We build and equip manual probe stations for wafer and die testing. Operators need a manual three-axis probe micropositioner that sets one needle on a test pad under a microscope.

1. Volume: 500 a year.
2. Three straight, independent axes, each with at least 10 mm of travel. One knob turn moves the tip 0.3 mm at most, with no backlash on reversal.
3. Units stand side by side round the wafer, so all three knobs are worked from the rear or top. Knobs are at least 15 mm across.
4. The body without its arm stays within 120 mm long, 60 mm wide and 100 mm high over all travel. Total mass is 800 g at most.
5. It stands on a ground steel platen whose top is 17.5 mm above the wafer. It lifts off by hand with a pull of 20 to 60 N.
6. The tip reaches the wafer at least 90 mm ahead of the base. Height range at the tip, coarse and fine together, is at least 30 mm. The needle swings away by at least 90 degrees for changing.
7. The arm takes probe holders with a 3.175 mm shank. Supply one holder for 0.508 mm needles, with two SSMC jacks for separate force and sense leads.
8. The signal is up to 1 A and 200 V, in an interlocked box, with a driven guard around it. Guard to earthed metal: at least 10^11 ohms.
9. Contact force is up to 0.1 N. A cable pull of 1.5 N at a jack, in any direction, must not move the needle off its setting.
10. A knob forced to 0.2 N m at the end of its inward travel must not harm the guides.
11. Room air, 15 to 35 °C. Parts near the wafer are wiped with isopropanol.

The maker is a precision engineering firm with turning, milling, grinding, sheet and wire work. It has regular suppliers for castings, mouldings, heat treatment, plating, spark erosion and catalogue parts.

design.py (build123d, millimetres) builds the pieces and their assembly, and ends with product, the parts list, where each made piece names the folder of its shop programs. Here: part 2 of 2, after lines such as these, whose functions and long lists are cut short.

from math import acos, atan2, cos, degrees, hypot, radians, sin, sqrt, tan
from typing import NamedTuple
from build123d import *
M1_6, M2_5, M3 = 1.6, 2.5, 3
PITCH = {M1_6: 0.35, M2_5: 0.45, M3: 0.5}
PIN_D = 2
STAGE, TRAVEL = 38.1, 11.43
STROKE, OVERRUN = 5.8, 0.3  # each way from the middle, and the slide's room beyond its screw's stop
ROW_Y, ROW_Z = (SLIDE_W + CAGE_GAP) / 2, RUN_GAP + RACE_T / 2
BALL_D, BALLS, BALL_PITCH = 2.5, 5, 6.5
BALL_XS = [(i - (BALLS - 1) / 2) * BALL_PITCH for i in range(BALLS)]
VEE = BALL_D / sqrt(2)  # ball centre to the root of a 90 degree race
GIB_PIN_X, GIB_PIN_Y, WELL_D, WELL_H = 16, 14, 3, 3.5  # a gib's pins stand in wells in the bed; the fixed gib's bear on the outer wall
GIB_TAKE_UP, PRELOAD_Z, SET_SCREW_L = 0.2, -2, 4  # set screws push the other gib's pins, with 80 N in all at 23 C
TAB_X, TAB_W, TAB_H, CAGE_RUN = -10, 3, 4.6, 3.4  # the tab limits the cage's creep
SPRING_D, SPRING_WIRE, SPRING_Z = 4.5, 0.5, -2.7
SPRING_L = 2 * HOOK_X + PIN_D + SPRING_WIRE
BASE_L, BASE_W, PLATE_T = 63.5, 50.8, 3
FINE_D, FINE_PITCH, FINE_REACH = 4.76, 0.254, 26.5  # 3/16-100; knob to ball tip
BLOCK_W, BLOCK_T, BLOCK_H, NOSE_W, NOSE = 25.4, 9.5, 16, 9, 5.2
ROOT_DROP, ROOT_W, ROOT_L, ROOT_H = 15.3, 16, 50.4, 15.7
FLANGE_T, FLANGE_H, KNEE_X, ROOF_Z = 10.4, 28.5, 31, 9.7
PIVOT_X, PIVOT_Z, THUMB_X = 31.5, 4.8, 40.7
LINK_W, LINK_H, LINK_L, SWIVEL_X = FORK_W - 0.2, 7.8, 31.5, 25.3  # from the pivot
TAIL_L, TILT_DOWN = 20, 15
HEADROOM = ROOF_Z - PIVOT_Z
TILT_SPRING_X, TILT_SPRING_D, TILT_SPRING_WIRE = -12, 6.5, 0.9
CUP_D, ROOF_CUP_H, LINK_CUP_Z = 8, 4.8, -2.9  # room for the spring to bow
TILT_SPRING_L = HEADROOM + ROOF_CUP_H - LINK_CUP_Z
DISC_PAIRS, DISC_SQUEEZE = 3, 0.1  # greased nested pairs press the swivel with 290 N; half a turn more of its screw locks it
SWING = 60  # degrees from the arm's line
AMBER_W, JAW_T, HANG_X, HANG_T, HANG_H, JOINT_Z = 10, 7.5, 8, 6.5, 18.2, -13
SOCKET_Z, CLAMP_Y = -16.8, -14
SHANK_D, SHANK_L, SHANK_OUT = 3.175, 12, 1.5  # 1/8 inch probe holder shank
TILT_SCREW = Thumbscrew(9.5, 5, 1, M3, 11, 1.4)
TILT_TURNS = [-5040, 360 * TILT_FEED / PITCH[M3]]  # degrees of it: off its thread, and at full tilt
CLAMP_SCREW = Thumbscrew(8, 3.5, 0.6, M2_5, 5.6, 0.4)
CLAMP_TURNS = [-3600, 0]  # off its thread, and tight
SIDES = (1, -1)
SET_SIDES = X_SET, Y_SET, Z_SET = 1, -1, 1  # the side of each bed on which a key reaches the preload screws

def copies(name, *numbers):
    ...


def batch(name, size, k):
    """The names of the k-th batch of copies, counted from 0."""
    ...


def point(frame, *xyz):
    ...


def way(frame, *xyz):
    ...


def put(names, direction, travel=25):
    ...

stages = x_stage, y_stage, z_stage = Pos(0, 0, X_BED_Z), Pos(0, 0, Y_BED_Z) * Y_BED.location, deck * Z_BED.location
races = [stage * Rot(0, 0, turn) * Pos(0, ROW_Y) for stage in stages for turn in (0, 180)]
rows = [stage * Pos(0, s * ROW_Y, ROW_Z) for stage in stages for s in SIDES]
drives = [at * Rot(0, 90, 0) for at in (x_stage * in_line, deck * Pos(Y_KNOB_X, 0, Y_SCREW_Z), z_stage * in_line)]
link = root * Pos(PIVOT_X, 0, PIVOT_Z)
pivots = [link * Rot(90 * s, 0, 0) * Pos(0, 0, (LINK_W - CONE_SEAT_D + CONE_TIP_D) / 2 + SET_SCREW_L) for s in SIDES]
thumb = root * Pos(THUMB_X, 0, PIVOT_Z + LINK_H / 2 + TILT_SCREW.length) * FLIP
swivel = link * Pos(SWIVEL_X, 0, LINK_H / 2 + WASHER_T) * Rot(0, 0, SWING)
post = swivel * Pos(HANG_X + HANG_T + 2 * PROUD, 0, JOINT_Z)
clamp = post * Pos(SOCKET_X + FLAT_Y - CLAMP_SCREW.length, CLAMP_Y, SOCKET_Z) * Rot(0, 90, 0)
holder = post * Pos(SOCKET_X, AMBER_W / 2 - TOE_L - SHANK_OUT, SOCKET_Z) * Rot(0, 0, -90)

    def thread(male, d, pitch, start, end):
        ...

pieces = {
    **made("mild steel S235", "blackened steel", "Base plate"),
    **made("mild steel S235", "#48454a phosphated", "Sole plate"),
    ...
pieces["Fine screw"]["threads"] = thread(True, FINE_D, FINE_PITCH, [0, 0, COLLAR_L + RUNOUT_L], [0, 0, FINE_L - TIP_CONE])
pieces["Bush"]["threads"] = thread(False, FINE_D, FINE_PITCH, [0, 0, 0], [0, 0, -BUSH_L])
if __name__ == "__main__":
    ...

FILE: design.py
    pieces["Tilt thumbscrew"]["threads"] = thread(True, M3, PITCH[M3], [0, 0, 0], [0, 0, TILT_SCREW.length])
    pieces["Arm root"]["threads"] = thread(False, M3, PITCH[M3], [THUMB_X, 0, ROOF_Z], [THUMB_X, 0, ROOT_H])
    pieces["Clamp thumbscrew"]["threads"] = thread(True, M2_5, PITCH[M2_5], [0, 0, 0], [0, 0, CLAMP_SCREW.length])

    def bed_parts(k):
        """What stands still in the k-th stage."""
        return (batch("Gib", 2, k) + batch("Gib screw", 4, k) + batch("Gib pin", 4, k) + batch("Preload screw", 2, k)
                + [f"{name}-{k + 1}" for name in ("Anchor pin", "Return spring", "Block screw", "Block pin", "Bush", "Pinch screw")])

    def slide_parts(k):
        return [f"{name}-{k + 1}" for name in ("Slide", "Hook pin", "Stop pin")]

    jack_parts = [[f"Jack {name}-{n}" for name in ("shell", "dielectric", "pin")] for n in (1, 2)]
    discs = batch("Disc spring", 2 * DISC_PAIRS, 0)
    cones = copies("Pivot screw", 1, 2)
    bodies = {
        "frame": ["X base-1", "Screw block-1", *bed_parts(0)],
        "x carriage": ["Y base-1", "Y screw block-1", *copies("Stack screw", 1, 2), *slide_parts(0), *bed_parts(1)],
        "y carriage": ["Bracket-1", "Screw block-2", "Wedge-1", "Wedge screw-1", *copies("Stack screw", 3, 4), *slide_parts(1), *bed_parts(2)],
        "z carriage": ["Arm root-1", "Stack screw-5", "Arm screw-1", *cones, "Tilt spring-1", "Drag screw-1", "Drag screw tip-1", *slide_parts(2)],
        "tilt screw": ["Tilt thumbscrew-1"],
        "link": ["Tilt link-1", "Swivel washer-1", *discs],
        "mount": ["Swivel insulator-1", "Swivel insert-1", "Swivel screw-1", "Pitch sleeve-1"],
        "post": ["Holder insulator-1", "Pitch insert-1", "Clamp barrel-1", "Arm screw-2"],
        "clamp screw": ["Clamp thumbscrew-1"],
        "holder": ["Holder housing-1", *jack_parts[0], *jack_parts[1], "Holder liner-1", "Contact block-1", "Holder lid-1", "Needle-1", "Probe screw-1"],
    }
    joints, stops, joins, followers, couples, springs = [], [], [], [], [], []
    slide_steps, drive_steps = [], []
    TURNS = 360 * STROKE / FINE_PITCH  # degrees from the middle to a stop
    ENDS = [-STROKE, STROKE + OVERRUN]
    AXES = [("x", "frame", "X base-1", "Screw block-1", "Slide-1"),
            ("y", "x carriage", "Y base-1", "Y screw block-1", "Wedge-1"),
            ("z", "y carriage", "Bracket-1", "Screw block-2", "Slide-3")]
    for k, (axis, on, bed, nut_block, pushed) in enumerate(AXES):
        n, stage, drive = k + 1, stages[k], drives[k]
        along, off_bed, outward = way(stage, 1, 0, 0), way(stage, 0, 0, 1), way(drive, 0, 0, -1)
        bodies[f"{axis} screw"] = [f"Fine screw-{n}", f"Knob-{n}", f"Tip ball-{n}"]
        joints += [{"name": axis, "type": "slide", "on": on, "moves": f"{axis} carriage", "at": point(stage, 0, 0, ROW_Z),
                    "axis": along, "range": ENDS},
                   {"name": f"{axis} knob", "type": "screw", "on": on, "moves": f"{axis} screw", "at": drive.position,
                    "axis": -outward, "pitch": FINE_PITCH, "range": [-360 * BLOCK_H / FINE_PITCH, TURNS], "comes_out": True}]
        stops += [{"joint": axis, "at": end, "between": [f"Stop pin-{n}", bed]} for end in ENDS]
        stops += [{"joint": f"{axis} knob", "at": TURNS, "between": [f"Fine screw-{n}", f"Bush-{n}"]}]
        followers += [{"joint": axis, "between": [pushed, f"Tip ball-{n}"], "toward": -1}]
        springs += [{"copy": f"Return spring-{n}", "from": [on, point(stage, -SPRING_L / 2, 0, SPRING_Z)],
                     "to": [f"{axis} carriage", point(stage, SPRING_L / 2, 0, SPRING_Z)]}]
        joins += [[f"Anchor pin-{n}", bed, "press"], [f"Hook pin-{n}", f"Slide-{n}", "press"], [f"Stop pin-{n}", f"Slide-{n}", "press"],
                  [f"Knob-{n}", f"Fine screw-{n}", "press"], [f"Tip ball-{n}", f"Fine screw-{n}", "press"], [f"Bush-{n}", nut_block, "glue"],
                  [f"Block pin-{n}", nut_block, "press"], [f"Pinch screw-{n}", nut_block, "glue"],  # adjusting screws take a soft thread lock
                  *[[name, bed, "glue"] for name in batch("Preload screw", 2, k)]]
        set_side, row_steps = way(stage, 0, SET_SIDES[k], 0), {}
        onto_balls = [(WELL_D - PIN_D - GIB_TAKE_UP) * set_side, 25 * off_bed]
        for row, s in zip((2 * k + 1, 2 * k + 2), SIDES):
            balls, name = batch("Ball", BALLS, row - 1), f"ball row {row}"
            bodies[name] = [f"Cage-{row}"]
            joints += [{"name": name, "type": "slide", "on": on, "moves": name, "at": rows[row - 1].position,
                        "axis": along, "range": [-CAGE_RUN, CAGE_RUN]}]
            stops += [{"joint": name, "at": end * CAGE_RUN, "between": [f"Cage-{row}", bed]} for end in SIDES]
            couples += [{"follows": name, "drive": axis, "ratio": 0.5, "between": [balls[0], f"Slide-{n}"], "friction": True, "planet": True}]
            for copy, x in zip(balls, BALL_XS):
                spin = copy.lower()
                bodies[spin] = [copy]
                joints += [{"name": spin, "type": "hinge", "on": name, "moves": spin, "at": point(races[row - 1], x, 0, ROW_Z), "axis": off_bed}]
                couples += [{"follows": spin, "drive": axis, "ratio": s * degrees(1 / VEE), "between": [copy, f"Slide-{n}"], "friction": True, "planet": True}]
            pins = batch("Gib pin", 2, row - 1)
            joins += [[pin, f"Gib-{row}", "press"] for pin in pins]
            pinned = {"group": f"gib {row}", "steps": [{"put": [f"Gib-{row}"]}, put(pins, -off_bed)]}
            caged = [put(f"Cage-{row}", off_bed), put(balls, set_side, 8)]  # grease holds the balls in the vee
            row_steps[s] = ([*caged, pinned, {"put": [f"@gib {row}"], "path": onto_balls}] if s == SET_SIDES[k]
                            else [pinned, put(f"@gib {row}", off_bed), *caged])
        slide_steps.append([put(f"Anchor pin-{n}", off_bed), put(f"Return spring-{n}", off_bed), *row_steps[-SET_SIDES[k]],
                            {"group": f"{axis} slide", "steps": [{"put": [f"Slide-{n}"]}, put(f"Stop pin-{n}", -off_bed)]},
                            {"put": [f"@{axis} slide"], "path": onto_balls}, *row_steps[SET_SIDES[k]],
                            put(batch("Gib screw", 4, k), off_bed), put(batch("Preload screw", 2, k), set_side),
                            put(f"Hook pin-{n}", off_bed)])  # into the spring's eye, drawn up the open channel; a shim under the slide spares the balls
        drive_steps.append([{"group": f"{axis} block", "steps": [{"put": [nut_block]}, put(f"Bush-{n}", outward), put(f"Block pin-{n}", -outward),
                                                                  put(f"Pinch screw-{n}", [0, -1, 0])]},
                            put(f"@{axis} block", outward), put(f"Block screw-{n}", outward),
                            {"group": f"{axis} drive", "steps": [{"put": [f"Fine screw-{n}"]}, put(f"Knob-{n}", outward), put(f"Tip ball-{n}", -outward)]},
                            put(f"@{axis} drive", outward)])

    def tangent_angle(x, y, r):
        """Direction of the normal of the tangent from (x, y) to a circle round the origin."""
        return degrees(atan2(y, x) + acos(r / hypot(x, y)))

    tilt_up = tangent_angle(ROOT_L - PIVOT_X, HEADROOM, LINK_H / 2) - 90  # the link meets the root's nose
    swing = 270 - tangent_angle(PIVOT_X + SWIVEL_X - ROOT_L, ROOT_W / 2, -AMBER_W / 2)  # the jaw meets the root's nose
    head = degrees(atan2(-CLAMP_Y, -SOCKET_Z))
    clear = 90 + degrees(acos((AMBER_W + CLAMP_SCREW.head_d) / 2 / hypot(CLAMP_Y, SOCKET_Z)))
    pitch = [head - clear, head + clear]  # the clamp thumbscrew's head meets the swivel insulator
    joints += [{"name": "tilt screw", "type": "screw", "on": "z carriage", "moves": "tilt screw", "at": thumb.position,
                "axis": [0, 0, -1], "pitch": PITCH[M3], "range": TILT_TURNS, "comes_out": True},
               {"name": "tilt", "type": "hinge", "on": "z carriage", "moves": "link", "at": link.position, "axis": [0, 1, 0], "range": [-tilt_up, TILT_DOWN]},
               {"name": "swivel", "type": "hinge", "on": "link", "moves": "mount", "at": swivel.position, "axis": [0, 0, 1],
                "range": [-swing - SWING, swing - SWING], "holds_by": [discs[0], "Swivel screw-1"]},
               {"name": "pitch", "type": "hinge", "on": "mount", "moves": "post", "at": post.position, "axis": way(post, 1, 0, 0),
                "range": pitch, "holds_by": ["Arm screw-2", "Pitch sleeve-1"]},  # the screw is eased first
               {"name": "clamp", "type": "screw", "on": "post", "moves": "clamp screw", "at": clamp.position,
                "axis": way(clamp, 0, 0, 1), "pitch": PITCH[M2_5], "range": CLAMP_TURNS, "comes_out": True},
               {"name": "holder", "type": "turn-slide", "on": "post", "moves": "holder", "at": holder.position, "axis": way(holder, 1, 0, 0),
                "range": {"slide": [-SHANK_OUT, SHANK_L], "turn": [-180, 180]}, "comes_out": True,
                "after": {"clamp": -360}, "holds_by": ["Clamp thumbscrew-1", "Holder housing-1"]}]
    stops += [{"joint": "holder.slide", "at": -SHANK_OUT, "between": ["Holder housing-1", "Holder insulator-1"]}]
    stops += [{"joint": "tilt", "at": angle, "between": ["Tilt link-1", "Arm root-1"]} for angle in (-tilt_up, TILT_DOWN)]
    stops += [{"joint": "swivel", "at": s * swing - SWING, "between": ["Swivel insulator-1", "Arm root-1"]} for s in SIDES]
    stops += [{"joint": "pitch", "at": angle, "between": ["Clamp thumbscrew-1", "Swivel insulator-1"]} for angle in pitch]
    followers += [{"joint": "tilt", "between": ["Tilt link-1", "Tilt thumbscrew-1"], "toward": -1}]
    springs += [{"copy": "Tilt spring-1", "from": ["link", point(link, TILT_SPRING_X, 0, LINK_CUP_Z)],
                 "to": ["z carriage", point(link, TILT_SPRING_X, 0, LINK_CUP_Z + TILT_SPRING_L)]}]
    joins += [*[[name, "Base plate-1", "glue"] for name in batch("Magnet", 4, 0)],
              ["Swivel insert-1", "Swivel insulator-1", "press"], ["Pitch insert-1", "Holder insulator-1", "press"],  # knurled, and melted in
              ["Pitch sleeve-1", "Swivel insulator-1", "press"],
              ["Clamp barrel-1", "Holder insulator-1", "glue"],  # lined up by a pin through the socket
              *[[name, "Holder housing-1", "solder"] for name in copies("Jack shell", 1, 2)],  # so that a plug's nut can't undo them
              *[[name, "Contact block-1", "solder"] for name in copies("Jack pin", 1, 2)],
              ["Holder liner-1", "Holder housing-1", "glue"], ["Contact block-1", "Holder liner-1", "glue"],
              ["Holder lid-1", "Holder housing-1", "glue"]]  # silver epoxy, once the flux is washed off

    ABOVE, BELOW, AHEAD, NEAR = [0, 0, 1], [0, 0, -1], [1, 0, 0], [0, -1, 0]
    order = [
        {"put": ["Sole plate-1"]}, put("Base plate-1", ABOVE), put("X base-1", ABOVE), put(batch("Sole screw", 4, 0), ABOVE),
        *slide_steps[0], put("Y base-1", ABOVE), put(copies("Stack screw", 1, 2), ABOVE), *slide_steps[1],
        {"group": "bracket", "steps": [{"put": ["Bracket-1"]}, put("Wedge-1", BELOW), put("Wedge screw-1", NEAR), *slide_steps[2]]},
        put("@bracket", ABOVE, 40), put(copies("Stack screw", 3, 4), ABOVE), put(batch("Magnet", 4, 0), BELOW),
        *drive_steps[1], *drive_steps[0], *drive_steps[2],
        put("Arm root-1", AHEAD), put(["Stack screw-5", "Arm screw-1"], AHEAD, 60),
        put("Tilt spring-1", BELOW, 14), put("Tilt link-1", BELOW, 10), *[put(name, way(at, 0, 0, 1)) for name, at in zip(cones, pivots)],
        put("Tilt thumbscrew-1", ABOVE), put(["Drag screw-1", "Drag screw tip-1"], AHEAD), put("Swivel washer-1", ABOVE),
        {"group": "post", "steps": [{"put": ["Holder insulator-1"]}, put(["Pitch insert-1", "Clamp barrel-1"], way(post, -1, 0, 0))]},
        {"group": "insulators", "steps": [{"put": ["Swivel insulator-1"]}, put("Swivel insert-1", ABOVE), put("Pitch sleeve-1", way(post, 1, 0, 0)),
                                          put("@post", way(post, 1, 0, 0)), put("Arm screw-2", way(post, -1, 0, 0))]},
        put("@insulators", ABOVE, 45), *[put(name, BELOW) for name in reversed(discs)], put("Swivel screw-1", BELOW),
        {"group": "holder", "steps": [{"put": ["Holder housing-1"]}, put(jack_parts[0], ABOVE), put(jack_parts[1], ABOVE),
                                      put("Holder liner-1", BELOW), put("Contact block-1", BELOW), put("Holder lid-1", BELOW)]},
        put("@holder", way(holder, 1, 0, 0)), put("Clamp thumbscrew-1", way(post, -1, 0, 0), 8),
        put("Needle-1", way(holder, 1, 0, 0)), put("Probe screw-1", ABOVE),
    ]

    product = {
        "name": "Manual probe micropositioner", "yearly": 500,
        "pieces": pieces, "bodies": bodies, "joins": joins, "joints": joints, "stops": stops,
        "followers": followers, "couples": couples, "springs": springs, "order": order,
        "stands": False, "mounted": ["Sole plate-1"],  # it stands on the platen by its magnets, with the probe down past the edge
        "show": [{"move": {"z knob": -TURNS, "tilt screw": -360}, "seconds": 1},
                 {"move": {"swivel": -105}, "seconds": 0.8}, {"move": {"swivel": 0}, "seconds": 0.8},
                 {"move": {"x knob": -TURNS, "y knob": -TURNS}, "seconds": 0.8},
                 {"move": {"x knob": TURNS}, "seconds": 1}, {"move": {"y knob": TURNS}, "seconds": 1},
                 {"move": {"z knob": 0, "tilt screw": 0}, "seconds": 1}],
        "carries": [{"on": ["Needle-1"], "newtons": 0.1, "way": ABOVE}],
        "spec": {"work": [{"drive": f"{axis} knob", "by": "finger", "out": axis, "travel": TRAVEL} for axis in "xyz"],
                 "size": [210, BASE_W, 100], "grams": 650, "range_c": [15, 35], "watts": 0,
                 "volts": 200,  # no supply: the instrument's signal, inside the station's interlocked box (40 on an open bench)
                 "mates": [["Sole plate-1", "steel platen"], ["Holder insulator-1", "probe holder shank 3.175"],
                           ["Contact block-1", "probe needle 0.508"], *[[name, "SSMC jack"] for name in copies("Jack shell", 1, 2)]]},
    }
